**Background**

Bars and caterers who serve keg beer need a beer tap faucet with its own flow control. Pressure differs from keg to keg, and staff must be able to trim the pour at the tap until the head is right. The tap mounts on a column or thin panel, with its handle up and its spout down. It sells in the middle of the market, so cost matters, but so do feel and finish.

The maker is a fittings firm with bar lathes, machining centres, presses, polishing and plating. It buys in castings, forgings, mouldings, stampings, tube work, springs, seals and fasteners.

**Goals**

- Pour 2 to 2.5 L/min from 1 to 2.5 bar, with beer at 2 to 8 °C, without excess foam.
- Set the flow from least to most within half a turn, by finger. The setting must stay put.
- Open with at most 15 N at the handle's tip at 2 bar, and close when released.
- Empty the spout after each pour.
- Come off for cleaning without disturbing the wall mounting.

**Constraints**

- Volume: 30,000 a year.
- Wall: hole 23 to 24 mm, thickness up to 12 mm. Trade nuts and tails have G5/8 threads.
- Hose: 7 mm bore, leaving in any direction along the wall.
- Trade handles: M10 x 1.5.
- Size at rest: 250 mm high, 120 mm in front of the wall's outer face and 65 mm behind it. Taps stand at 80 mm centres.
- Spout mouth: centre at least 70 mm from the wall, for the glass.
- Mass: 600 g.
- Test pressure: 6 bar.
- Misuse: 100 N at the handle's tip, either way, and 50 N across the tap on the flow control.
- Wetted materials must meet food-contact rules and bear beer-line cleaner.

## Design

## What the pour demands

Foam comes from a sudden pressure drop. If one short hole takes 2.5 bar, the beer leaves it at √(2 × 250,000 / 1000) = 22 m/s. A long, thin gap drops the same pressure by friction at about 5 to 8 m/s, so the flow control is a cone in a matching taper, upstream of the valve.

The valve only opens or shuts. It must open wide, because a half-open valve is a short hole again.

The heaviest load is misuse: 100 N at the handle's tip.

## Choices that set the layout

| Question | Chosen | Alternative | Why it loses |
|---|---|---|---|
| Which way the valve closes | With beer pressure, on a seat behind the spout | Against it | At 6 bar the 11 mm seal line carries 57 N, so the spring would need that preload; here 17 N is enough |
| What moves the cone | Eccentric pin, 2 mm off centre | Screw | 3.7 mm in 150° needs a 9 mm lead |
| Handle pivot | Ball in a cup | Cross pin | The pin must be driven out for cleaning; the ball lifts out under a screwed bonnet |
| Mounting | Separate shank and coupling nut | Shank in one with the body | The column must be opened to take the tap off |

## Opening the valve fully

The valve shaft slides in a 10 mm bore and carries an O-ring against a 90° seat. Its 9.6 mm collar and the taper in front of it must leave the seat bore before the passage is clear, which takes 4.5 mm of stroke.

The lever's tab works 15 mm from the ball's centre. A 20° swing gives 15 × sin 20° = 5.1 mm. At 10 mm it would give only 3.4 mm.

The handle's tip is 128 mm from the ball, a ratio of 8.5. At 2 bar the beer holds the seal with about 19 N and the spring adds 17 to 27 N, depending on the flow setting. With an estimated 200 N mm of ball friction, the pull is about 6 to 7 N.

The spring is 13 mm across, of 1.2 mm wire with 4 active coils, at 2.8 N/mm. Beer passes between the coils, so they must stay apart. At most flow and full pull the spring is 10.6 mm long, 2.2 mm from solid.

## Trimming the flow

The cone tapers 8° a side and faces about 21 mm of taper in the shank. Laminar flow gives a gap of ∛(12μLQ / πdΔp). With 1.8 mPa s and a 13 mm mean diameter, the brief's range needs 0.11 to 0.17 mm.

The pin moves the cone 3.7 mm, so the gap runs from 0.014 to 0.53 mm. That leaves room for tolerances and thicker beer, but a normal pour uses only a small part of the arm's travel, an estimated 13°.

The pin runs in a curved port whose ends stop the arm. The groove round the cone's guide lets the pin find it at any angle. Two O-rings seal the spindle, and their friction holds the setting.

## Letting the spout run dry

With the valve shut, a 1.5 mm scallop joins the shaft's waist to the lever's room, which a 3 mm hole underneath opens to the air. The shaft covers the scallop after 1.5 mm of stroke. When the valve is open, a 1.6 mm land separates the spout's outlet from the shaft's slot.

## Reaching the glass and fitting the wall

A spout straight down from its boss would stand 65 mm from the wall. The boss therefore slants 20° forward, and a 13° bend brings the tube back to 7° from vertical. Its mouth is 86 mm out.

The flange bears on the shank's neck, not on the coupling nut. The nut has 0.3 mm of freedom, so the tap comes off while the shank stays clamped. Twenty-four teeth stop the body turning on the shank. Any remaining tilt is set before the locknut is tightened.

## A hard pull on the handle

The lever's stem stops against the bonnet's mouth. Bending there is 100 × 119 / 41 = 290 MPa in the 7.5 mm stem. Hard-drawn 304 yields at about 500 MPa; annealed bar, at a little over 200 MPa, would bend.

A push the other way puts 100 × 128 / 15 = 853 N on the tab, and about 300 MPa in the neck. The shaft's metal head then meets the seat after 0.55 mm, which spares the seal.

The pull also loads the ball washer. Acetal yields at about 65 MPa, and a washer made of it may give way from an estimated 97 N. The washer is therefore PEEK, which yields at about 95 MPa, so at 97 × 95 / 65 = 142 N. PEEK costs more and rubs harder. Allowing half as much friction again, the setting that suits acetal, a 0.18 mm squeeze of the friction washer, would give 300 N mm, more than the spring can overcome. The bonnet is set looser, at 0.12 mm, which brings the friction back to 300 × 0.12 / 0.18 = 200 N mm.

## Materials and processes at 30,000 a year

| Pieces | Material | Process and what it asks |
|---|---|---|
| Body | Brass CW617N, chromed | Hot forged, machined, teeth broached; one parting plane, draft, room behind the teeth |
| Shank, tail nut, flow spindle | CW617N, nickelled | Turned, then milled where needed; thread run-outs |
| Bonnet, collar, cap, coupling nut, arm, plug, valve shaft | CW617N, chromed | Turned; knurls rolled on the grips |
| Locknut, handle insert | CW617N, bare | Turned; hexagon bar for the locknut |
| Lever, cone | Stainless 304 | Turned, then milled or drilled; hard-drawn bar for the lever |
| Spout, elbow | Stainless 304 tube | Bent; straight ends for thread and barbs |
| Elbow ferrule | Stainless 304 | Turned, brazed to the elbow |
| Handle | Bakelite | Moulded round its insert; a thermoset bears the thick wall |
| Flange, spacer | ABS | Injection moulded; the flange cored to even its wall |
| Pale washer | LDPE | Injection moulded |
| Ball washer | PEEK | Injection moulded; gate on a free face |
| Friction and tail washers | EPDM, silicone | Die cut from sheet |

O-rings are bought in EPDM: one size serves the plug and both spindle grooves. The spring is coiled from stainless wire.

## Building it

1. Fit the nose plug, then the spout with food-grade sealant.
2. Slide in the shaft from the rear. Drop the lever's tab into its slot, then add ball washer, friction washer and bonnet. Screw the bonnet an eighth of a turn past the point where it meets the rubber.
3. Add spring, cone and shank, and tighten the coupling nut. The spring now holds the cone in its taper.
4. Add flange, washer, spacer and locknut.
5. Fit the O-rings and cap on the spindle, then press in the arm. Push the spindle in with the arm at least flow, where the pin meets the groove, and screw down the cap.
6. Fit the elbow with its washer and tail nut, then collar and handle.

For installation, the tail, locknut and spacer come off and go back on behind the wall.

## Check against the brief

| Target | Verdict |
|---|---|
| 2 to 2.5 L/min, foam | To be tested; the gap range covers the calculated need |
| Flow range within half a turn | Met: 150°; the finger's force against the O-rings is still to be measured |
| Setting stays put | To be tested; with the handle pulled and the arm at mid-travel, the O-rings must resist about 36 N × 2 mm = 72 N mm |
| Opening pull, 15 N | About 6 to 7 N; friction to be tested |
| Closes when released | To be tested; at least 250 N mm of spring moment against an estimated 200 of ball friction |
| Spout empties | To be tested |
| Off without disturbing the mounting | Met: the coupling nut turns 0.3 mm clear of the clamped flange |
| Wall up to 12 mm | Met: 13.8 mm, and the 22.9 mm thread passes a 23 mm hole; thick insulated doors need a longer shank |
| G5/8, M10 and hose | Threads met; the elbow turns any way along the wall until the tail nut is tight; the barbs stand no prouder than the tube, so the hose needs a clamp and a pull test |
| Height 250 mm | Met: 219 mm |
| 120 mm in front, 65 mm behind | Met: 105 and 56 mm |
| 80 mm centres | Met: 61 mm wide with the elbow upright, and at most 41 + 35 = 76 mm with it sideways, without the hose |
| Spout 70 mm out | Met: 86 mm |
| Mass 600 g | Missed: about 730 g, mostly brass. Shedding 130 g would mean a new body and shank, so the buyer must be asked whether 730 g will do |
| 6 bar | To be tested |
| 100 N on the handle | To be tested; the lever holds, and the PEEK ball washer yields from an estimated 142 N |
| 50 N on the flow control | The arm's foot holds, at 50 × 23.8 / 12.3 = 97 MPa; its press fit in the spindle is to be tested |
| Food contact and cleaner | To be tested; CW617N contains lead, so migration decides |
| Cost | Not costed |

Three weak points stay open. A hard pull marks the bonnet's mouth, which needs a broader stop face. The lever's stem just grazes the ball washer at full pull, and the washer has 0.1 mm of side play to give way; the foot of its bore needs a chamfer. The bonnet is set by hand and not locked, so pivot friction depends on the fitter. About 10° too far squeezes the rubber by 0.15 mm and gives 200 × 0.15 / 0.12 = 250 N mm, all that the spring has at its weakest, so the tap may stay open. Before release the bonnet needs a lock, and a setting by measured friction instead of by angle.

The model below weighs 730 g. The tap can't be released until the buyer has accepted that mass, or a new body and shank have shed the 130 g.

design.py (build123d, millimetres) builds the pieces and their assembly, and ends with product, the parts list, where each made piece names the folder of its shop programs. Its other words: bodies: what moves as one, the first standing still; joins: how the copies of a body hold; joints: a tree, each at 0 in the pose drawn; holds_by: the pair that keeps a setting, or hand, or load; stops: copies that meet at the end of a range; loops: pins that close a linkage; springs: their two ends; order: each copy with the way it comes from, and how far; show: about six seconds of the product at work; stands: false if it is held, hung or bolted down; mounted: what a wall, door or bench holds; along: threaded on before the wire is fixed; yearly: how many are made in a year; spec: the ratings, loads, sizes and flows of such a product.

FILE: design.py
"""Draught beer tap with flow compensator, stood on end: nose +z, handle -y, spout +y, flow spindle -x."""
from math import asin, cos, degrees, pi, radians, sin, sqrt, tan

from build123d import *


# Threads: major diameter, pitch
SHANK_D, SHANK_P = 22.91, 1.814  # G5/8 (ISO 228), for a wall hole of 23 to 24
COUPLING_D, COUPLING_P = 30, 1.5  # M30 x 1.5
BONNET_D, CAP_D, PLUG_D, FINE_P = 18, 16, 12, 1  # M18 x 1, M16 x 1 and M12 x 1
STUD_D, STUD_P = 10, 1.5  # M10, the European tap handle thread
RELIEF, RUN_OUT = 0.2, 1.5  # room over a thread's crests; pitches that it ends before a shoulder
PLAY, EDGE, SQUEEZE = 0.08, 0.5, 0.8  # running fit on the diameter; chamfer; what is left of a seal's thickness

# Body: heights from its rear face, bosses from the barrel's axis
BODY_Z, BODY_L = 70, 91
BARREL = [(29.5, 9.5), (25.5, 19.5), (22, 29), (21, 38), (21, 49), (20.5, 66), (19.5, 80), (18, 88), (16, BODY_L)]
SIDE_Z, SPOUT_Z, LEVER_Z, BLEND = 22, 51.5, 67.5, 2
SIDE_D, SIDE_DRAFT, SIDE_SHOULDER, SIDE_END, BLIND_END = 19.5, 2, 19, 29, 16.5
BOSS_D, BOSS_NECK, BOSS_TOP = 17, 14.5, 20
RIB_D, RIB_L, RIB_Y, RIB_Z, RIB_ANGLE = 6, 8, 6.5, 55, 32  # behind the handle boss, over the vent
SPOUT_ANGLE, SPOUT_BOSS_D, SPOUT_BOSS_END_D, SPOUT_BOSS_L = 20, 18, 16.5, 33
SOCKET_D, FUNNEL_FROM, FUNNEL_TO, GUIDE_D, BORE_D, SEAT_Z = 21.5, 11, 14, 16, 10, 47.5  # stepped bore, 90 degree seat
CUP_D, THROAT_D, CUP_ANGLE = 14.5, 12, 30  # the ball's seat
RECESS_D, RECESS_FROM, RECESS_TO = 15, 3.5, 8.5  # room for the lever's neck to swing
GLAND_D, GLAND_FLOOR, PORT_W, CAP_NECK_D, CAP_NECK_L = 12.5, 10, 6, 14.7, 2
OUTLET_D, OUTLET_SHIFT = 7, 0.8  # set back, to keep a land between it and the open shaft's slot
VENT_D, VENT_W, VENT_DEPTH = 11, 3, 1.5  # a scallop in the recess airs the spout when the tap is shut; the opening shaft covers it
VENT_OFFSET = (RECESS_D - VENT_D) / 2 + VENT_DEPTH
AIR_D, AIR_END = 3, 12.5  # under the lever: airs the vent, and drains the lever's room and the nose

# Serration that keeps the body upright on the shank
TEETH, TEETH_FROM, TEETH_ROOT_D, TEETH_TIP_D, TEETH_PLAY = 24, 5.5, 19, 21.4, 0.15
TEETH_BORE_D, TEETH_SHANK_D, TEETH_R = 19.8, 21, 0.75

# Nose plug, measured from the nose
PLUG_RECESS_D, PLUG_HEAD, PLUG_SEAL_L, PLUG_L, COIN_W, COIN_DEPTH = 14, 2, 4.5, 8.5, 2.5, 1.2

# Spout
SPOUT_D, SPOUT_WALL = 10, 1.5
SPOUT_IN = 10  # M10 x 1
SPOUT_LEG, SPOUT_R, SPOUT_BEND, SPOUT_TIP = 22, 40, 13, 24

# Lever, measured from the centre of its ball
PIVOT, SWING, BALL_D, STEM_D, STEM_TO, STEM_R = 15, 20, 14, 7.5, 11.8, 1.6
SHOULDER_D, STUD_FROM, STUD_TO = 11.5, 13.5, 48  # the collar seats on the shoulder, clear of the bonnet
TAB_D, TAB_T, NECK_D, NECK_ROOT_D, NECK_R = 9, 5, 4.8, 7, 2.5  # the neck thickens toward the ball, as its load does
WASHER_FROM, RUBBER_T, RUBBER_D, RUBBER_HOLE = 3, 1.5, 16.7, 12.6  # the rubber passes the core of the bonnet's thread
RUBBER_SQUEEZE = 0.92  # light, so that the spring overcomes the ball's friction in PEEK; the lever's room has no pressure
WASHER_TOP = BOSS_TOP - PIVOT
LIP = WASHER_TOP + RUBBER_T * RUBBER_SQUEEZE

# Bonnet, collar and handle, measured from the centre of the ball
KNURL_D, BONNET_FROM = 20.5, -1.5
BONNET_THREAD, CROWN_R, CROWN_TOP = 1.5, 12, 8.8
COLLAR_FROM, COLLAR_KNURL_TO, COLLAR_CONE_TO, COLLAR_CONE_D, WAIST_D, FLARE_D = 7.8, 12, 13.3, 15, 12.5, 18
SKIRT_R, COUNTERBORE_TO = 12.5, 16  # hollow that rides over the bonnet's crown
HANDLE_FROM, HANDLE_L, HANDLE_FOOT_D, HANDLE_D, HANDLE_TIP_D, HANDLE_TIP_R = 27.5, 100.5, 18.5, 28.5, 19.5, 9.5
SEAM_W, SEAM_H, HANDLE_TURN = 0.3, 0.1, 20  # the mould's parting line
INSERT_D, INSERT_FROM, INSERT_L = 13, 5, 22  # sunk to where the handle is thick
INSERT_THREAD = 18  # the plain bore beyond it shuts on the mould's core pin
HANDLE_HOLE, CORE_TIP_D, CORE_L = 10.5, 6, 90

# Valve shaft, measured from the middle of its slot
SHAFT_FRONT, SHAFT_REAR, STALK_D, HEAD_D, HEAD_T, COLLET_D = 13.5, 7.5, 5, 13, 1.2, 9.6
PEG_D, PEG_L, POINT_D, POINT_L = 10, 1.5, 2, 5  # centres the spring; its point parts the flow
SLOT_L, SLOT_W, SLOT_R, DRAIN = TAB_D + PLAY, 5.6, 1.6, 0.6
SEAT_RING, SEAT_GROOVE_D = (6.5, 2.5), 6.8  # O-ring: bore, cord; it is stretched on
SEAL_Z = SEAT_Z - 0.8 - LEVER_Z
HEAD_Z = SEAL_Z - SEAT_RING[1] / 2 - HEAD_T
SPRING_D, SPRING_WIRE, SPRING_COILS, SPRING_FREE = 13, 1.2, 4, 25.5  # the beer passes between its coils, which stay apart at most flow

# Compensator, measured from the middle of its groove
ECCENTRIC, PIN_D, PIN_TIP, FLOW_LEAST, FLOW_MOST = 2, 5, 5, -60, 90
COMP_FRONT, CONE_FROM, CONE_L, CONE_ANGLE, CONE_TIP_R = 7, 12, 36, 8, 2.5
YOKE_D, YOKE_W, YOKE_LEAD = 9.6, PIN_D + PLAY, 0.4  # a groove all round, so that the pin finds it however the cone is turned
POCKET_D, POCKET_Z, DUCT_D, DUCT_Z = 13.5, 4.5, 7, -4
FEED_D, FEED_Z, FEED_ANGLE = 5, -1.5, 30  # two slanted holes lead the beer from the cone into the duct
CONE_LIFT = 0.1  # at least flow the cone all but seats; if it seats first, it ends the travel short of dead centre
CONE_BACK = ECCENTRIC * sin(radians(-FLOW_LEAST))
SPRING_Z = BODY_Z + SIDE_Z + POCKET_Z
SPRING_L = BODY_Z + LEVER_Z + HEAD_Z - SPRING_Z

# Flow spindle, cap and arm, measured from the barrel's axis; along the arm, from the spindle's axis
SPINDLE_D, SPINDLE_END, SPINDLE_DOME, CAP_END, CAP_R, ARM_X = 9.5, 41, 1, 31, 1, 35
GLAND_RING, RING_X, RING_GROOVE, END_PLAY = (10, 1.5), (18, 23), 2, 0.2  # the nose plug takes the same O-ring
CAP_FROM, CAP_HOLE = SIDE_SHOULDER + 0.3, SPINDLE_D + 0.3
ARM_FROM, ARM_TAPER_TO, ARM_TO, ARM_D, ARM_TIP_D, ARM_TIP_R = SPINDLE_D / 2, 22, 32, 5, 8, 3.5
ARM_IN, ARM_HOLE_L, ARM_TIGHT = 6.5, 7, 0.03  # a knurled stud as thick as the arm's foot
ARM_KNURL = (-1, 3)  # drawn smooth

# Shank, measured from the body's rear face
SHANK_L = 43
SHANK_HEAD_D, SHANK_HEAD_T, SPIGOT_L, INLET_D = 28.3, 2.5, 8.5, 10
SHANK_NECK_D, NUT_FREE = 26.5, 0.3  # the neck passes the coupling nut's lip and takes the wall's clamp
SHANK_RING, SHANK_RING_Z, SHANK_GROOVE = (18, 2), 3, 2.7
MOUTH_D = GUIDE_D - PLAY - 2 * (SIDE_Z - CONE_BACK - CONE_LIFT - CONE_FROM - SPIGOT_L) * tan(radians(CONE_ANGLE))

# Mounting pieces
NUT_D, NUT_L, NUT_LIP, NUT_HOLE_D, NUT_HOLES, NUT_TURN, RING_HOLE = 33, 14.5, 2.5, 4, 4, 28, 23.3
FLANGE_D, FLANGE_L, FLANGE_RIM, FLANGE_COVE, RING_D, PALE_T, SPACER_T, DRAFT = 40, 7, 1.3, 3.4, 33, 1.5, 2.5, 1
SPACER_D = 33.5
NUT_MOUTH, NUT_BORE = 1.5, SHANK_NECK_D + 0.2  # the mouth is plain, to clear the end of the body's thread
FLANGE_CORE_D, FLANGE_CORE_W, FLANGE_CORE_L = 29, 1.5, 4
LOCKNUT_AF, LOCKNUT_T, TAIL_AF, TAIL_L, TAIL_SKIRT, HEX_TURN = 28, 5, 25, 14, 3, 50
TAIL_LIP, TAIL_HOLE, TAIL_WASHER_D, TAIL_WASHER_T, TAIL_WASHER_HOLE = 2.5, 12.5, 19, 2, 9
FERRULE_D, FERRULE_T, HUB_D, HUB_L, BRAZE_GAP = 20, 2, 12, 4, 0.1
ELBOW_D, ELBOW_WALL, ELBOW_R, ELBOW_RISE, ELBOW_REACH = 8, 1.2, 15, 27, 35
BARBS, BARB_PITCH, BARB_ROOT_D = 3, 4, 7.2  # barbs cut into the tube, their crests no wider than it
NUT_Z = BODY_Z - SHANK_HEAD_T - NUT_LIP
FLANGE_Z = NUT_Z - NUT_FREE - FLANGE_L
SPACER_Z = FLANGE_Z - PALE_T - SPACER_T
FERRULE_Z = BODY_Z - SHANK_L - TAIL_WASHER_T * SQUEEZE - FERRULE_T

# Rolled diamond knurls: diameter, from, to
KNURL_TEETH, KNURL_HELIX, KNURL_DEPTH = 48, 30, 0.3
BONNET_KNURL = (KNURL_D, BONNET_FROM + 0.4, LIP - 0.2)
COLLAR_KNURL = (KNURL_D, COLLAR_FROM + 0.4, COLLAR_KNURL_TO - 0.1)
CAP_KNURL = (KNURL_D, CAP_FROM + 0.6, CAP_END - CAP_R - 0.1)
NUT_KNURL = (NUT_D, 0.6, NUT_L - 0.6)

UP = (Align.CENTER, Align.CENTER, Align.MIN)
HANDLE_AXIS = Location((0, 0, LEVER_Z), (90, 0, 0))
SIDE_AXIS = Location((0, 0, SIDE_Z), (0, -90, 0))
SPOUT_AXIS = Location((0, 0, SPOUT_Z), (SPOUT_ANGLE - 90, 0, 0))
FEED_AXES = [Location((0, 0, FEED_Z), (0, 180 + lean, 0)) for lean in (FEED_ANGLE, -FEED_ANGLE)]


def half(*corners, at=Location()):
    """Half section of a turned shape. Corners are (diameter, z); a third number is the radius of an arc that ends there."""
    points = [(c[0] / 2, c[1]) for c in corners]
    with BuildSketch(Plane.XZ) as sketch:
        with BuildLine():
            for a, b, corner in zip(points[-1:] + points, points, corners):
                RadiusArc(a, b, corner[2]) if len(corner) > 2 else Line(a, b)
        make_face()
    return at * sketch.sketch.face()


def axis(at):
    return Axis(at.position, Plane(at).z_dir)


def rim(part, z):
    """The widest circular edge at height z."""
    return part.edges().filter_by(GeomType.CIRCLE).filter_by_position(Axis.Z, z - 0.01, z + 0.01).sort_by(SortBy.RADIUS)[-1]


def on_sphere(radius, d):
    """Height above a sphere's centre at which it is d across."""
    return sqrt(radius**2 - d**2 / 4)


def swept_d(z):
    """Diameter that the lever's stem needs at height z above the ball's centre, at full swing."""
    return 2 * z * tan(radians(SWING)) + STEM_D / cos(radians(SWING))


def side_d(x):
    return SIDE_D - 2 * x * tan(radians(SIDE_DRAFT))


def core_d(d, pitch):
    """Bore for an inside thread."""
    return round(d - pitch, 1)


def thread_end(d, pitch, floor, way, undercut=False):
    """Corners of the plain bore behind an inside thread, from its floor outward; the mouth lies that way along z."""
    bore, z = d + RELIEF if undercut else core_d(d, pitch), floor + way * RUN_OUT * pitch
    return [(bore, floor), (bore, z), (d, z)]


def polar(r, angle):
    return r * cos(radians(angle)), r * sin(radians(angle))


def serration(play=0):
    """Tips and roots of the coupling's teeth, in turn."""
    return [polar(((TEETH_ROOT_D if k % 2 else TEETH_TIP_D) - play) / 2, 180 * k / TEETH) for k in range(2 * TEETH)]


def port_ends():
    """Angles of the centres of the port's two round ends, which stop the eccentric pin."""
    short = 2 * degrees(asin((PORT_W - PIN_D) / 4 / ECCENTRIC))
    return 90 - FLOW_MOST + short, 90 - FLOW_LEAST - short


def knurl(d, z0, z1, crest=-0.01):
    """What a diamond knurl takes from diameter d: a ring whose inside is a field of pyramids, with their points at crest above it."""
    rows, faces = round(2 * (z1 - z0) * KNURL_TEETH * tan(radians(KNURL_HELIX)) / (pi * d)), []

    def spot(i, j):
        height = -KNURL_DEPTH if (i + j) % 2 else crest
        return Vector(d / 2 + height, 0, z0 + (z1 - z0) * j / rows).rotate(Axis.Z, 180 * i / KNURL_TEETH)

    for j in range(rows):
        for i in range(2 * KNURL_TEETH):
            cell = [spot(i, j), spot(i + 1, j), spot(i + 1, j + 1), spot(i, j + 1)]
            tip, left, other_tip, right = cell[1:] + cell[:1] if (i + j) % 2 else cell
            faces += [Face(Wire.make_polygon([apex, left, right])) for apex in (tip, other_tip)]
    faces += [Face(Wire.make_polygon([spot(i, j) for i in range(2 * KNURL_TEETH)])) for j in (0, rows)]
    return Solid.make_cylinder(d / 2 + 1, z1 - z0, Plane.XY.offset(z0)) - Solid(Shell(faces))


def groove_d(bore, ring):
    return bore - 2 * ring[1] * SQUEEZE


def make_body_form():
    """The barrel with its four bosses, as the forging dies shape them."""
    with BuildPart() as form:
        with BuildSketch(Plane.XZ.rotated((0, 0, 45))):
            with BuildLine():
                side = Spline(*[(d / 2, z) for d, z in BARREL])
                Polyline(side @ 1, (0, BODY_L), (0, BARREL[0][1]), side @ 0)
            make_face()
        revolve()
        with Locations(HANDLE_AXIS):
            Cylinder(BOSS_D / 2, BOSS_NECK, align=UP)
        with Locations(SPOUT_AXIS):
            Cone(SPOUT_BOSS_D / 2, SPOUT_BOSS_END_D / 2, SPOUT_BOSS_L, align=UP)
        for at, end in ((SIDE_AXIS, SIDE_SHOULDER), (SIDE_AXIS * Rot(0, 180, 0), BLIND_END)):
            with Locations(at):
                Cone(SIDE_D / 2, side_d(end) / 2, end, align=UP)
        fillet(form.edges().filter_by(GeomType.BSPLINE).filter_by(lambda e: e.length < BODY_L - 10), BLEND)
        fillet(form.faces().sort_by(Axis.X)[-1].edges(), 1)
        with Locations(Location((0, -RIB_Y, RIB_Z), (RIB_ANGLE, 0, 0))):
            Cylinder(RIB_D / 2, RIB_L, align=UP)
    return form.part


def cup_heights():
    """Where the cone that carries the ball begins and ends."""
    floor = PIVOT - (BALL_D / 2 - THROAT_D / 2 * cos(radians(CUP_ANGLE))) / sin(radians(CUP_ANGLE))
    return floor, floor + (CUP_D - THROAT_D) / 2 / tan(radians(CUP_ANGLE))


def make_body():
    (flare_d, flare_z), (cup_floor, cup_wall) = BARREL[0], cup_heights()
    with BuildPart() as body:
        add(make_body_form())
        # threads for coupling nut, bonnet and spindle cap
        revolve(half((0, 0), (COUPLING_D - 2, 0), (COUPLING_D, 1), (COUPLING_D, flare_z - 1), (flare_d, flare_z), (0, flare_z)))
        revolve(half((0, BOSS_NECK), (BOSS_D, BOSS_NECK), (BONNET_D, BOSS_NECK + 1), (BONNET_D, BOSS_TOP - EDGE), (BONNET_D - 2 * EDGE, BOSS_TOP),
                     (0, BOSS_TOP), at=HANDLE_AXIS), axis(HANDLE_AXIS))
        revolve(half((0, SIDE_SHOULDER), (CAP_NECK_D, SIDE_SHOULDER), (CAP_NECK_D, SIDE_SHOULDER + CAP_NECK_L), (CAP_D, SIDE_SHOULDER + CAP_NECK_L),
                     (CAP_D, SIDE_END - EDGE), (CAP_D - 2 * EDGE, SIDE_END), (0, SIDE_END), at=SIDE_AXIS), axis(SIDE_AXIS))
        # socket, serration with room for its broach, funnel, compensator guide, seat and shaft bore
        revolve(half((0, 0), (SOCKET_D + 1, 0), (SOCKET_D, 1.2), (SOCKET_D, TEETH_FROM), (TEETH_BORE_D, TEETH_FROM), (TEETH_BORE_D, SPIGOT_L),
                     (SOCKET_D, SPIGOT_L), (SOCKET_D, FUNNEL_FROM), (TEETH_BORE_D, FUNNEL_FROM), (GUIDE_D, FUNNEL_TO),
                     (GUIDE_D, SEAT_Z - (GUIDE_D - BORE_D) / 2), (BORE_D, SEAT_Z), (BORE_D, BODY_L), (0, BODY_L)), mode=Mode.SUBTRACT)
        with BuildSketch(Plane.XY.offset(TEETH_FROM)):
            Polygon(*serration(), align=None)
        extrude(amount=SPIGOT_L - TEETH_FROM, mode=Mode.SUBTRACT)
        # the plug's recess, seal bore and thread
        head, seal, floor = BODY_L - PLUG_HEAD, BODY_L - PLUG_SEAL_L, BODY_L - PLUG_L - 2 * RUN_OUT * FINE_P
        revolve(half((0, floor), *thread_end(PLUG_D, FINE_P, floor, 1), (PLUG_D, seal), (GLAND_D, seal), (GLAND_D, head - EDGE), (GLAND_D + 0.4, head),
                     (PLUG_RECESS_D, head), (PLUG_RECESS_D, BODY_L), (0, BODY_L)), mode=Mode.SUBTRACT)
        # ball seat, air hole and vent
        revolve(half((0, -AIR_END), (AIR_D, -AIR_END), (AIR_D, RECESS_FROM), (RECESS_D, RECESS_FROM), (RECESS_D, RECESS_TO), (THROAT_D, RECESS_TO),
                     (THROAT_D, cup_floor), (CUP_D, cup_wall), (CUP_D, BOSS_TOP), (0, BOSS_TOP), at=HANDLE_AXIS), axis(HANDLE_AXIS), mode=Mode.SUBTRACT)
        with Locations(HANDLE_AXIS * Pos(0, -VENT_OFFSET, RECESS_FROM)):
            Cylinder(VENT_D / 2, VENT_W, align=UP, mode=Mode.SUBTRACT)
        # spindle gland, and the curved port in its floor
        revolve(half((0, GLAND_FLOOR), (GLAND_D, GLAND_FLOOR), (GLAND_D, SIDE_END - 1), (GLAND_D + 0.7, SIDE_END), (0, SIDE_END), at=SIDE_AXIS),
                axis(SIDE_AXIS), mode=Mode.SUBTRACT)
        first, last = port_ends()
        with BuildSketch(Plane(SIDE_AXIS)):
            with BuildLine():
                outer = CenterArc((0, 0), ECCENTRIC + PORT_W / 2, first, last - first)
                Polyline(outer @ 1, (0, 0), outer @ 0)
            make_face()
            with Locations(polar(ECCENTRIC, first), polar(ECCENTRIC, last)):
                Circle(PORT_W / 2)
        extrude(amount=GLAND_FLOOR, mode=Mode.SUBTRACT)
        # the spout's thread, and the outlet
        floor = SPOUT_BOSS_L - SPOUT_IN - 2 * RUN_OUT * FINE_P
        revolve(half((0, floor), *thread_end(SPOUT_D, FINE_P, floor, 1), (SPOUT_D, SPOUT_BOSS_L), (0, SPOUT_BOSS_L), at=SPOUT_AXIS),
                axis(SPOUT_AXIS), mode=Mode.SUBTRACT)
        with Locations(SPOUT_AXIS * Pos(0, OUTLET_SHIFT, 1)):
            Cylinder(OUTLET_D / 2, floor, align=UP, mode=Mode.SUBTRACT)
    return body.part


def make_nose_plug():
    d, root, thread = PLUG_RECESS_D - 0.2, groove_d(GLAND_D, GLAND_RING), -PLUG_HEAD - RING_GROOVE
    with BuildPart() as plug:
        revolve(half((0, -PLUG_L), (PLUG_D, -PLUG_L), (PLUG_D, thread), (root, thread), (root, -PLUG_HEAD), (d, -PLUG_HEAD), (d, 0), (0, 0)))
        chamfer(rim(plug, 0), 0.3)
        chamfer(rim(plug, -PLUG_L), 0.7)
        Box(d, COIN_W, 2 * COIN_DEPTH, mode=Mode.SUBTRACT)
    return plug.part


def make_spout():
    with BuildPart() as spout:
        with BuildLine(Plane.YZ):
            leg = Line((0, 0), (0, SPOUT_LEG))
            bend = JernArc(leg @ 1, leg % 1, SPOUT_R, -SPOUT_BEND)
            Line(bend @ 1, bend @ 1 + (bend % 1) * SPOUT_TIP)
        with BuildSketch():
            Circle(SPOUT_D / 2)
            Circle(SPOUT_D / 2 - SPOUT_WALL, mode=Mode.SUBTRACT)
        sweep()
    return spout.part

def make_valve_shaft():
    d, back, front = BORE_D - PLAY, SEAL_Z - SEAT_RING[1] / 2, SEAL_Z + SEAT_RING[1] / 2
    with BuildPart() as shaft:
        revolve(half((0, HEAD_Z - POINT_L), (POINT_D, HEAD_Z - POINT_L), (PEG_D, HEAD_Z - PEG_L), (PEG_D, HEAD_Z), (HEAD_D, HEAD_Z), (HEAD_D, back),
                     (SEAT_GROOVE_D, back), (SEAT_GROOVE_D, front), (COLLET_D, front), (COLLET_D, front + 1), (STALK_D, front + 4),
                     (STALK_D, -SHAFT_REAR - 3), (d, -SHAFT_REAR), (d, SHAFT_FRONT), (0, SHAFT_FRONT)))
        chamfer(rim(shaft, SHAFT_FRONT), EDGE)
        with BuildSketch(Plane.XZ):  # slot for the lever's tab
            RectangleRounded(SLOT_W, SLOT_L, SLOT_R)
        extrude(amount=d, both=True, mode=Mode.SUBTRACT)
        with Locations((0, d - DRAIN, 0), (0, DRAIN - d, 0)):  # flats that drain the nose to the air hole, either way round
            Box(d, d, SHAFT_FRONT, align=UP, mode=Mode.SUBTRACT)
    return shaft.part


def make_ring(d, hole, thickness):
    with BuildPart() as ring:
        Cylinder(d / 2, thickness, align=UP)
        Hole(hole / 2)
    return ring.part


def make_spring():
    # a coil with closed ends, drawn as a tube
    return make_ring(SPRING_D, SPRING_D - 2 * SPRING_WIRE, SPRING_L)

def make_o_ring(bore, cord):
    with BuildPart() as ring:
        Torus((bore + cord) / 2, cord / 2)
    return ring.part


def make_lever():
    ball, tab = BALL_D / 2, TAB_D / 2
    with BuildPart() as lever:
        revolve(half((0, -PIVOT - tab), (NECK_D, on_sphere(tab, NECK_D) - PIVOT, -tab), (NECK_ROOT_D, -on_sphere(ball, NECK_ROOT_D)),
                     (STEM_D, on_sphere(ball, STEM_D), -ball), (STEM_D, STEM_TO), (SHOULDER_D, STEM_TO + 1), (SHOULDER_D, STUD_FROM),
                     (STUD_D, STUD_FROM), (STUD_D, STUD_TO), (0, STUD_TO)))
        fillet([rim(lever, z) for z in (on_sphere(tab, NECK_D) - PIVOT, -on_sphere(ball, NECK_ROOT_D), on_sphere(ball, STEM_D))], NECK_R)
        fillet(rim(lever, STEM_TO), STEM_R)
        chamfer(rim(lever, STUD_TO), 1)
        with Locations((tab + TAB_T / 2, 0, -PIVOT), (-tab - TAB_T / 2, 0, -PIVOT)):
            Box(TAB_D, TAB_D, TAB_D, mode=Mode.SUBTRACT)
    return lever.part


def make_ball_washer():
    d, ball, hole = CUP_D - 0.2, BALL_D / 2, swept_d(WASHER_TOP) + 0.3
    with BuildPart() as washer:
        revolve(half((2 * on_sphere(ball, 2 * WASHER_FROM), WASHER_FROM, ball), (d, WASHER_FROM), (d, WASHER_TOP), (hole, WASHER_TOP), (hole, on_sphere(ball, hole))))
    return washer.part


def make_friction_washer():
    return make_ring(RUBBER_D, RUBBER_HOLE, RUBBER_T)


def make_bonnet():
    core = core_d(BONNET_D, FINE_P)
    with BuildPart() as bonnet:
        revolve(half((BONNET_D, BONNET_THREAD), (BONNET_D + RELIEF, BONNET_THREAD), (BONNET_D + RELIEF, BONNET_FROM), (KNURL_D, BONNET_FROM),
                     (KNURL_D, on_sphere(CROWN_R, KNURL_D)), (2 * on_sphere(CROWN_R, 2 * CROWN_TOP), CROWN_TOP, -CROWN_R),
                     (swept_d(CROWN_TOP), CROWN_TOP), (swept_d(LIP), LIP), (core, LIP), (core, LIP - FINE_P), (BONNET_D, LIP - FINE_P)))
        chamfer(rim(bonnet, BONNET_FROM), 0.3)
        add(knurl(*BONNET_KNURL), mode=Mode.SUBTRACT)
    return bonnet.part


def make_collar():
    seat, clear = SHOULDER_D + 0.3, STUD_D + RELIEF
    with BuildPart() as collar:
        revolve(half((2 * on_sphere(SKIRT_R, 2 * COLLAR_FROM), COLLAR_FROM, SKIRT_R), (KNURL_D, COLLAR_FROM), (KNURL_D, COLLAR_KNURL_TO),
                     (COLLAR_CONE_D, COLLAR_CONE_TO), (WAIST_D, COLLAR_CONE_TO + 3, 4), (FLARE_D, HANDLE_FROM - EDGE), (FLARE_D, HANDLE_FROM),
                     (STUD_D, HANDLE_FROM), (STUD_D, COUNTERBORE_TO), (clear, COUNTERBORE_TO), (clear, STUD_FROM), (seat, STUD_FROM),
                     (seat, on_sphere(SKIRT_R, seat))))
        chamfer(rim(collar, COLLAR_FROM), 0.2)
        add(knurl(*COLLAR_KNURL), mode=Mode.SUBTRACT)
    return collar.part


def make_handle_insert():
    # knurled outside against turning, drawn smooth
    with BuildPart() as insert:
        Cylinder(INSERT_D / 2, INSERT_L, align=UP)
        Hole(core_d(STUD_D, STUD_P) / 2)
        Cylinder(STUD_D / 2, INSERT_THREAD, align=UP, mode=Mode.SUBTRACT)
    return insert.part


def make_handle():
    with BuildPart() as handle:
        with BuildSketch(Plane.XZ) as outline:
            with BuildLine():
                side = ThreePointArc((HANDLE_FOOT_D / 2, 0), (HANDLE_D / 2, HANDLE_L / 2), (HANDLE_TIP_D / 2, HANDLE_L))
                Polyline(side @ 1, (0, HANDLE_L), (0, 0), side @ 0)
            make_face()
            fillet(outline.vertices().group_by(Axis.Y)[-1].sort_by(Axis.X)[-1], HANDLE_TIP_R)
        revolve()
        with BuildSketch(Plane.XZ):  # seam
            add(outline.sketch_local)
            mirror(about=Plane.YZ)
            offset(amount=SEAM_H, kind=Kind.INTERSECTION)
            Rectangle(2 * HANDLE_D, 2 * HANDLE_L, align=(Align.CENTER, Align.MIN), mode=Mode.INTERSECT)
        extrude(amount=SEAM_W / 2, both=True)
        end = INSERT_FROM + INSERT_L
        revolve(half((0, 0), (HANDLE_HOLE + 0.2, 0), (HANDLE_HOLE, INSERT_FROM), (INSERT_D, INSERT_FROM), (INSERT_D, end), (core_d(STUD_D, STUD_P), end),
                     (CORE_TIP_D, CORE_L - CORE_TIP_D / 2), (0, CORE_L, -CORE_TIP_D / 2)), mode=Mode.SUBTRACT)
    return handle.part


def make_compensator():
    d, tip = GUIDE_D - PLAY, -CONE_FROM - CONE_L
    with BuildPart() as cone:
        revolve(half((0, tip), (d - 2 * CONE_L * tan(radians(CONE_ANGLE)), tip), (d, -CONE_FROM), (d, -YOKE_W / 2), (YOKE_D, -YOKE_W / 2),
                     (YOKE_D, YOKE_W / 2), (d, YOKE_W / 2), (d, COMP_FRONT), (0, COMP_FRONT)))
        fillet(rim(cone, tip), CONE_TIP_R)
        chamfer([rim(cone, -YOKE_W / 2), rim(cone, YOKE_W / 2), rim(cone, COMP_FRONT)], YOKE_LEAD)
        # spring pocket, and the duct that leads the beer through the guide
        revolve(half((0, DUCT_Z - 0.3 * DUCT_D), (DUCT_D, DUCT_Z), (DUCT_D, POCKET_Z), (POCKET_D, POCKET_Z), (POCKET_D, COMP_FRONT), (0, COMP_FRONT)),
                mode=Mode.SUBTRACT)
        with Locations(*FEED_AXES):
            Cylinder(FEED_D / 2, CONE_L, align=UP, mode=Mode.SUBTRACT)
    return cone.part


def make_flow_spindle():
    d, shoulder = GLAND_D - PLAY, SIDE_END - END_PLAY
    with BuildPart() as spindle:
        revolve(half((0, GLAND_FLOOR), (d, GLAND_FLOOR), (d, shoulder), (SPINDLE_D, shoulder),
                     (SPINDLE_D, SPINDLE_END - SPINDLE_DOME), (0, SPINDLE_END, -(SPINDLE_D**2 / 4 + SPINDLE_DOME**2) / 2 / SPINDLE_DOME)))
        with Locations(*[(0, 0, x - RING_GROOVE / 2) for x in RING_X]):
            add(make_ring(GLAND_D, groove_d(GLAND_D, GLAND_RING), RING_GROOVE), mode=Mode.SUBTRACT)
        with Locations((0, ECCENTRIC, PIN_TIP)):
            Cylinder(PIN_D / 2, GLAND_FLOOR - PIN_TIP, align=UP)
        chamfer(rim(spindle, PIN_TIP), EDGE)
        with Locations(Location((ARM_FROM, 0, ARM_X), (0, 90, 0))):  # for the arm
            Hole(ARM_D / 2, ARM_HOLE_L)
    return spindle.part


def make_spindle_cap():
    with BuildPart() as cap:
        revolve(half((CAP_D, CAP_FROM), (KNURL_D, CAP_FROM), (KNURL_D, CAP_END), (CAP_HOLE, CAP_END),
                     (CAP_HOLE, SIDE_END), *thread_end(CAP_D, FINE_P, SIDE_END, -1, undercut=True)))
        fillet(rim(cap, CAP_END), CAP_R)
        chamfer(rim(cap, CAP_FROM), EDGE)
        add(knurl(*CAP_KNURL), mode=Mode.SUBTRACT)
    return cap.part


def make_flow_arm():
    d, end = ARM_D + ARM_TIGHT, ARM_FROM - ARM_IN
    with BuildPart() as arm:
        revolve(half((0, end), (d, end), (d, ARM_FROM), (ARM_TIP_D, ARM_TAPER_TO), (ARM_TIP_D, ARM_TO), (0, ARM_TO)))
        fillet(rim(arm, ARM_TO), ARM_TIP_R)
        chamfer(rim(arm, end), EDGE)
    return arm.part


def make_shank():
    d, neck, teeth = SOCKET_D - 0.1, -SHANK_HEAD_T - NUT_LIP - NUT_FREE, TEETH_FROM - 0.2
    taper_end = SPIGOT_L - (MOUTH_D - INLET_D) / 2 / tan(radians(CONE_ANGLE))
    with BuildPart() as shank:
        revolve(half((INLET_D, -SHANK_L), (SHANK_D, -SHANK_L), (SHANK_D, neck), (SHANK_NECK_D, neck), (SHANK_NECK_D, -SHANK_HEAD_T),
                     (SHANK_HEAD_D, -SHANK_HEAD_T), (SHANK_HEAD_D, 0), (d, 0), (d, teeth - EDGE), (TEETH_SHANK_D, teeth), (TEETH_SHANK_D, SPIGOT_L),
                     (MOUTH_D, SPIGOT_L), (INLET_D, taper_end)))
        chamfer(rim(shank, -SHANK_L), 1.3)
        chamfer(rim(shank, SPIGOT_L), EDGE)
        with Locations((0, 0, SHANK_RING_Z - SHANK_GROOVE / 2)):
            add(make_ring(SOCKET_D, groove_d(SOCKET_D, SHANK_RING), SHANK_GROOVE), mode=Mode.SUBTRACT)
        with BuildSketch(Plane.XY.offset(teeth)) as gaps:
            Circle(SOCKET_D / 2)
            Polygon(*serration(TEETH_PLAY), align=None, mode=Mode.SUBTRACT)
            fillet(gaps.vertices().sort_by_distance((0, 0, 0))[:TEETH], TEETH_R)
        extrude(amount=SPIGOT_L, mode=Mode.SUBTRACT)
    return shank.part


def make_coupling_nut():
    with BuildPart() as nut:
        revolve(half((NUT_D, NUT_L), (NUT_D, 0), (NUT_BORE, 0), (NUT_BORE, NUT_LIP), *thread_end(COUPLING_D, COUPLING_P, NUT_LIP, 1),
                     (COUPLING_D, NUT_L - NUT_MOUTH), (COUPLING_D + RELIEF, NUT_L - NUT_MOUTH), (COUPLING_D + RELIEF, NUT_L)))
        chamfer([rim(nut, 0), rim(nut, NUT_L)], EDGE)
        add(knurl(*NUT_KNURL, crest=KNURL_DEPTH), mode=Mode.SUBTRACT)  # coarse, and rolled to half its depth: flat-topped
        with PolarLocations(NUT_D / 2, NUT_HOLES):  # for a hook spanner
            with Locations(Location((0, 0, NUT_L / 2), (0, 90, 0))):
                Hole(NUT_HOLE_D / 2, NUT_D / 4)
    return nut.part


def make_flange():
    under, lean = FLANGE_L - FLANGE_RIM, 2 * tan(radians(DRAFT))
    waist, floor = under - FLANGE_COVE, FLANGE_L - FLANGE_CORE_L
    with BuildPart() as flange:
        revolve(half((RING_HOLE, 0), (RING_D, 0), (RING_D + lean * waist, waist), (FLANGE_D, under, FLANGE_COVE + 0.1), (FLANGE_D, FLANGE_L),
                     (RING_HOLE + lean * FLANGE_L, FLANGE_L)))
        revolve(half((FLANGE_CORE_D - FLANGE_CORE_W, floor), (FLANGE_CORE_D + FLANGE_CORE_W, floor),
                     (FLANGE_CORE_D + FLANGE_CORE_W + lean * FLANGE_CORE_L, FLANGE_L), (FLANGE_CORE_D - FLANGE_CORE_W - lean * FLANGE_CORE_L, FLANGE_L)),
                mode=Mode.SUBTRACT)
        fillet(flange.edges().filter_by_position(Axis.Z, floor - 0.01, floor + 0.01).filter_by(GeomType.CIRCLE), 0.6)
    return flange.part


def make_pale_washer():
    return make_ring(RING_D, RING_HOLE, PALE_T)


def make_spacer():
    return make_ring(SPACER_D, RING_HOLE, SPACER_T)


def make_locknut():
    corner = LOCKNUT_AF / cos(radians(30))
    drop = (corner - LOCKNUT_AF) / 2 * tan(radians(20))
    with BuildPart() as nut:
        with BuildSketch():
            RegularPolygon(corner / 2, 6)
        extrude(amount=LOCKNUT_T)
        revolve(half((SHANK_D, 0), (LOCKNUT_AF, 0), (corner, drop), (corner, LOCKNUT_T - drop), (LOCKNUT_AF, LOCKNUT_T), (SHANK_D, LOCKNUT_T)), mode=Mode.INTERSECT)
    return nut.part


def make_tail_nut():
    corner, skirt = TAIL_AF / cos(radians(30)), TAIL_AF - 0.2
    with BuildPart() as nut:
        with BuildSketch():
            RegularPolygon(corner / 2, 6)
        extrude(amount=TAIL_L)
        revolve(half((TAIL_HOLE, 0), (skirt, 0), (skirt, TAIL_SKIRT), (corner - 0.4, TAIL_SKIRT + 1.2), (corner - 0.4, TAIL_L - 1), (skirt, TAIL_L),
                     (SHANK_D, TAIL_L), *thread_end(SHANK_D, SHANK_P, TAIL_LIP, 1)[::-1], (TAIL_HOLE, TAIL_LIP)), mode=Mode.INTERSECT)
    return nut.part


def make_elbow_ferrule():
    bore = ELBOW_D + BRAZE_GAP
    with BuildPart() as ferrule:
        revolve(half((bore, -HUB_L), (bore + 0.7, -HUB_L), (HUB_D, 0.2 - TAIL_LIP, 2.5), (HUB_D, 0), (FERRULE_D, 0), (FERRULE_D, FERRULE_T), (bore, FERRULE_T)))
    return ferrule.part


def barb(k):
    """Corners of the groove before barb k, from the tube's end."""
    return [(ELBOW_D, k * BARB_PITCH - EDGE), (BARB_ROOT_D, k * BARB_PITCH), (ELBOW_D, (k + 1) * BARB_PITCH - 1)]


def make_elbow():
    """The barbed leg lies along y, for beer hose of 7 bore."""
    with BuildPart() as elbow:
        with BuildLine(Plane.YZ):
            FilletPolyline((0, ELBOW_RISE), (0, 0), (ELBOW_REACH, 0), radius=ELBOW_R)
        with BuildSketch(Plane.XY.offset(ELBOW_RISE)):
            Circle(ELBOW_D / 2)
            Circle(ELBOW_D / 2 - ELBOW_WALL, mode=Mode.SUBTRACT)
        sweep()
        tip = Location((0, ELBOW_REACH, 0), (90, 0, 0))
        for k in range(BARBS + 1):
            revolve(half(*barb(k), (ELBOW_D + 1, k * BARB_PITCH), at=tip), axis(tip), mode=Mode.SUBTRACT)
    return elbow.part


def make_tail_washer():
    return make_ring(TAIL_WASHER_D, TAIL_WASHER_HOLE, TAIL_WASHER_T)


BODY = Pos(0, 0, BODY_Z)
BALL = BODY * HANDLE_AXIS * Pos(0, 0, PIVOT)
SIDE = BODY * SIDE_AXIS
SPOUT = BODY * SPOUT_AXIS * Pos(0, 0, SPOUT_BOSS_L - SPOUT_IN)

if __name__ == "__main__":
    gland_ring = make_o_ring(*GLAND_RING)
    assembly = Compound(children=[
        BODY * make_body(),  # Body-1
        BODY * Pos(0, 0, BODY_L) * make_nose_plug(),  # Nose plug-1
        BODY * Pos(0, 0, BODY_L - PLUG_HEAD - RING_GROOVE / 2) * gland_ring,  # Plug O-ring-1
        SPOUT * make_spout(),  # Spout-1
        BODY * Pos(0, 0, LEVER_Z) * make_valve_shaft(),  # Valve shaft-1
        BODY * Pos(0, 0, LEVER_Z + SEAL_Z) * make_o_ring(*SEAT_RING),  # Seat seal-1
        Pos(0, 0, SPRING_Z) * make_spring(),  # Spring-1
        BALL * make_lever(),  # Lever-1
        BALL * make_ball_washer(),  # Ball washer-1
        BALL * Pos(0, 0, (WASHER_TOP + LIP - RUBBER_T) / 2) * make_friction_washer(),  # Friction washer-1
        BALL * make_bonnet(),  # Bonnet-1
        BALL * make_collar(),  # Collar-1
        BALL * Pos(0, 0, HANDLE_FROM + INSERT_FROM) * make_handle_insert(),  # Handle insert-1
        BALL * Location((0, 0, HANDLE_FROM), (0, 0, HANDLE_TURN)) * make_handle(),  # Handle-1
        BODY * Pos(0, 0, SIDE_Z) * make_compensator(),  # Compensator-1
        SIDE * make_flow_spindle(),  # Flow spindle-1
        *[SIDE * Pos(0, 0, x) * gland_ring for x in RING_X],  # Spindle O-ring
        SIDE * make_spindle_cap(),  # Spindle cap-1
        BODY * Pos(-ARM_X, 0, SIDE_Z) * make_flow_arm(),  # Flow arm-1
        BODY * make_shank(),  # Shank-1
        BODY * Pos(0, 0, SHANK_RING_Z) * make_o_ring(*SHANK_RING),  # Coupling O-ring-1
        Location((0, 0, NUT_Z), (0, 0, NUT_TURN)) * make_coupling_nut(),  # Coupling nut-1
        Pos(0, 0, FLANGE_Z) * make_flange(),  # Flange-1
        Pos(0, 0, FLANGE_Z - PALE_T) * make_pale_washer(),  # Pale washer-1
        Pos(0, 0, SPACER_Z) * make_spacer(),  # Spacer-1
        Location((0, 0, SPACER_Z - LOCKNUT_T), (0, 0, HEX_TURN)) * make_locknut(),  # Locknut-1
        Location((0, 0, FERRULE_Z - TAIL_LIP), (0, 0, HEX_TURN)) * make_tail_nut(),  # Tail nut-1
        Pos(0, 0, FERRULE_Z) * make_elbow_ferrule(),  # Elbow ferrule-1
        Pos(0, 0, ELBOW_D / 2) * make_elbow(),  # Elbow-1
        Pos(0, 0, FERRULE_Z + FERRULE_T - TAIL_WASHER_T * (1 - SQUEEZE) / 2) * make_tail_washer(),  # Tail washer-1
    ])


def made(folder, material, finish, *threads):
    """A piece's entry; threads are (male, (diameter, pitch), from, to) in its own coordinates."""
    entry = {"folder": folder, "material": material, "finish": finish}
    return entry | ({"threads": [{"male": male, "d": d, "pitch": p, "from": a, "to": b} for male, (d, p), a, b in threads]} if threads else {})


def o_ring(size):
    return {"bought": "ORING {}x{}".format(*size), "material": "rubber EPDM"}


def on(z, at=Location()):
    """The point z along an axis."""
    return list((at * Pos(0, 0, z)).position)


BRASS = "brass CW617N"
STAINLESS = "stainless steel 304"
G58, M30, M18, M16, M10 = (SHANK_D, SHANK_P), (COUPLING_D, COUPLING_P), (BONNET_D, FINE_P), (CAP_D, FINE_P), (STUD_D, STUD_P)
SPOUT_THREAD, M12 = (SPOUT_D, FINE_P), (PLUG_D, FINE_P)
X, Y, Z, REAR, TOP, LEFT = [1, 0, 0], [0, 1, 0], [0, 0, 1], [0, 0, -1], [0, -1, 0], [-1, 0, 0]
product = {
    "name": "Beer tap with flow compensator",
    "yearly": 30000,

    "pieces": {
        "Body": made("body", BRASS, "chrome", (True, M30, on(0), on(8)),
                     (True, M18, on(BOSS_TOP, HANDLE_AXIS), on(BOSS_NECK + 1, HANDLE_AXIS)),
                     (True, M16, on(SIDE_END, SIDE_AXIS), on(SIDE_SHOULDER + CAP_NECK_L, SIDE_AXIS)),
                     (False, M12, on(BODY_L - PLUG_SEAL_L), on(BODY_L - PLUG_L - 1.5)),
                     (False, SPOUT_THREAD, on(SPOUT_BOSS_L, SPOUT_AXIS), on(SPOUT_BOSS_L - SPOUT_IN - 1.5, SPOUT_AXIS))),
        "Nose plug": made("nose_plug", BRASS, "chrome", (True, M12, on(-PLUG_L), on(-PLUG_HEAD - RING_GROOVE))),
        "Plug O-ring": o_ring(GLAND_RING),
        "Spout": made("spout", STAINLESS, "stainless steel", (True, SPOUT_THREAD, on(0), on(SPOUT_IN))),
        "Valve shaft": made("valve_shaft", BRASS, "chrome"),
        "Seat seal": o_ring(SEAT_RING),
        "Spring": made("spring", STAINLESS, "stainless steel"),  # hard-drawn spring wire
        "Lever": made("lever", STAINLESS, "stainless steel", (True, M10, on(STUD_TO), on(COUNTERBORE_TO))),  # hard-drawn 304 (+C800), 500 MPa yield
        "Ball washer": made("ball_washer", "PEEK", "#b5a58a plastic"),
        "Friction washer": made("friction_washer", "rubber EPDM", "black rubber"),
        "Bonnet": made("bonnet", BRASS, "chrome", (False, M18, on(BONNET_THREAD), on(LIP - FINE_P))),
        "Collar": made("collar", BRASS, "chrome", (False, M10, on(COUNTERBORE_TO), on(HANDLE_FROM))),  # seats on the lever; the handle is jammed against it
        "Handle insert": made("handle_insert", BRASS, "brass", (False, M10, on(0), on(INSERT_THREAD))),
        "Handle": made("handle", "bakelite", "black plastic"),
        "Compensator": made("compensator", STAINLESS, "stainless steel"),
        "Flow spindle": made("flow_spindle", BRASS, "nickel"),
        "Spindle O-ring": o_ring(GLAND_RING),
        "Spindle cap": made("spindle_cap", BRASS, "chrome", (False, M16, on(CAP_FROM), on(SIDE_END - 1.5))),
        "Flow arm": made("flow_arm", BRASS, "chrome"),
        "Shank": made("shank", BRASS, "nickel", (True, G58, on(-SHANK_L), on(-SHANK_HEAD_T - NUT_LIP - 3))),
        "Coupling O-ring": o_ring(SHANK_RING),
        "Coupling nut": made("coupling_nut", BRASS, "chrome", (False, M30, on(NUT_L - NUT_MOUTH), on(NUT_LIP + 2.5))),
        "Flange": made("flange", "ABS", "black plastic"),
        "Pale washer": made("pale_washer", "LDPE", "#8c8c8a plastic"),
        "Spacer": made("spacer", "ABS", "black plastic"),
        "Locknut": made("locknut", BRASS, "brass", (False, G58, on(0), on(LOCKNUT_T))),
        "Tail nut": made("tail_nut", BRASS, "nickel", (False, G58, on(TAIL_L), on(TAIL_LIP + 3))),
        "Elbow ferrule": made("elbow_ferrule", STAINLESS, "stainless steel"),
        "Elbow": made("elbow", STAINLESS, "stainless steel"),
        "Tail washer": made("tail_washer", "silicone", "white rubber"),
    },
    "bodies": {
        "frame": ["Body-1"],
        "handle": ["Lever-1", "Collar-1", "Handle insert-1", "Handle-1"],
        "shaft": ["Valve shaft-1", "Seat seal-1"],
        "spindle": ["Flow spindle-1", "Flow arm-1", "Spindle O-ring-1", "Spindle O-ring-2"],
        "compensator": ["Compensator-1"],
    },
    "joins": [
        ["Flow arm-1", "Flow spindle-1", "press"],
        ["Spout-1", "Body-1", "glue"],  # screwed in with a food-grade sealant that sets, seals and locks the thread
        ["Handle-1", "Handle insert-1", "overmould"],
        ["Elbow-1", "Elbow ferrule-1", "solder"],  # brazed by torch with cadmium-free silver
    ],
    "joints": [
        # the spring returns the handle, against a friction that the bonnet sets
        {"name": "pour", "type": "hinge", "on": "frame", "moves": "handle", "at": on(0, BALL), "axis": LEFT, "range": [0, SWING], "holds_by": "hand"},
        {"name": "valve", "type": "slide", "on": "frame", "moves": "shaft", "at": on(LEVER_Z, BODY), "axis": REAR, "range": [0, PIVOT * sin(radians(SWING))]},
        # both O-rings hold the setting
        {"name": "flow", "type": "hinge", "on": "frame", "moves": "spindle", "at": on(0, SIDE), "axis": X, "range": [FLOW_LEAST, FLOW_MOST],
         "holds_by": ["Spindle O-ring-1", "Body-1"]},
        {"name": "cone", "type": "slide", "on": "frame", "moves": "compensator", "at": on(0, SIDE), "axis": Z},
    ],
    "loops": [
        {"between": ["shaft", "handle"], "type": "slot", "at": on(LEVER_Z, BODY), "axis": X, "along": Y},
        {"between": ["compensator", "spindle"], "type": "slot", "at": [-PIN_TIP - 1, ECCENTRIC, BODY_Z + SIDE_Z], "axis": X, "along": Y},
    ],
    "stops": [
        {"joint": "pour", "at": 0, "between": ["Seat seal-1", "Body-1"]},  # through the tab and the shaft
        {"joint": "pour", "at": SWING, "between": ["Lever-1", "Bonnet-1"]},
        *[{"joint": "flow", "at": end, "between": ["Flow spindle-1", "Body-1"]} for end in (FLOW_LEAST, FLOW_MOST)],  # the pin, at the ends of its port
    ],
    "springs": [{"copy": "Spring-1", "from": ["compensator", on(SPRING_Z)], "to": ["shaft", on(SPRING_Z + SPRING_L)]}],
    "order": [
        {"put": ["Body-1"]},
        {"group": "plug", "steps": [{"put": ["Nose plug-1"]}, {"put": ["Plug O-ring-1"], "from": REAR, "travel": 10}]},
        {"put": ["@plug"], "from": Z, "travel": 15},
        {"put": ["Spout-1"], "from": [0, cos(radians(SPOUT_ANGLE)), sin(radians(SPOUT_ANGLE))], "travel": 20},
        {"group": "valve", "steps": [{"put": ["Valve shaft-1"]}, {"put": ["Seat seal-1"], "from": Z, "travel": 45}]},
        {"put": ["@valve"], "from": REAR, "travel": 90},
        {"put": ["Lever-1"], "from": TOP, "travel": 30},
        {"put": ["Ball washer-1"], "from": TOP, "travel": 45},
        {"put": ["Friction washer-1"], "from": TOP, "travel": 45},
        {"put": ["Bonnet-1"], "from": TOP, "travel": 45},
        {"put": ["Spring-1"], "from": REAR, "travel": 50},
        {"put": ["Compensator-1"], "from": REAR, "travel": 35},
        {"group": "shank", "steps": [{"put": ["Shank-1"]}, {"put": ["Coupling O-ring-1"], "from": Z, "travel": 10}]},
        {"put": ["@shank"], "from": REAR, "travel": 40},
        *[{"put": [copy], "from": REAR, "travel": 60} for copy in ("Coupling nut-1", "Flange-1", "Pale washer-1", "Spacer-1", "Locknut-1")],
        # the spring now holds the cone in its taper, so that the pin meets the groove with the arm at least flow
        {"group": "spindle", "steps": [{"put": ["Flow spindle-1"]}, {"put": ["Spindle O-ring-1"], "from": X, "travel": 20},
                                       {"put": ["Spindle O-ring-2"], "from": LEFT, "travel": 25},
                                       {"put": ["Spindle cap-1"], "from": LEFT, "travel": 30}, {"put": ["Flow arm-1"], "from": Z, "travel": 15}]},
        {"put": ["@spindle"], "from": LEFT, "travel": 30},
        {"group": "tail", "steps": [{"put": ["Elbow-1"]}, {"put": ["Elbow ferrule-1"], "from": Z, "travel": 15},
                                    {"put": ["Tail nut-1"], "along": "Elbow-1"}, {"put": ["Tail washer-1"], "from": Z, "travel": 15}]},
        {"put": ["@tail"], "from": REAR, "travel": 20},
        {"put": ["Collar-1"], "from": TOP, "travel": 40},
        {"group": "grip", "steps": [{"put": ["Handle insert-1"]}, {"put": ["Handle-1"], "from": TOP, "travel": 25}]},
        {"put": ["@grip"], "from": TOP, "travel": 25},
    ],
    "show": [
        {"move": {"pour": SWING}, "seconds": 1.2},
        {"move": {"flow": FLOW_MOST}, "seconds": 1},
        {"move": {"flow": FLOW_LEAST}, "seconds": 1.6},
        {"move": {"flow": 0}, "seconds": 1},
        {"move": {"pour": 0}, "seconds": 1},
    ],
    "stands": False,
    "mounted": ["Shank-1"],
    "spec": {
        "size": [None, 230, 160], "grams": 600, "mates": [["Shank-1", "G5/8"]],
        "work": [{"drive": "pour", "by": "hand", "out": "valve", "travel": 5, "newtons": 25}, {"drive": "flow", "by": "finger", "out": "cone", "travel": CONE_BACK + ECCENTRIC, "newtons": 40}],
        "loads": [{"in": "Body-1", "bar": 6}, {"in": "Shank-1", "bar": 6}, {"joint": "pour", "newtons": 100},
                  {"on": "Flow arm-1", "newtons": 50, "way": X, "at": [-ARM_X, 0, BODY_Z + SIDE_Z + ARM_TO - ARM_TIP_R]}],
        "flows": [{"of": "beer", "bar": 2.5, "in": [0, ELBOW_REACH - 2, ELBOW_D / 2], "out": on(SPOUT_LEG, SPOUT),
                   "open": {"pour": SWING, "flow": FLOW_MOST}, "shut": {"pour": 0}}],
    },
}
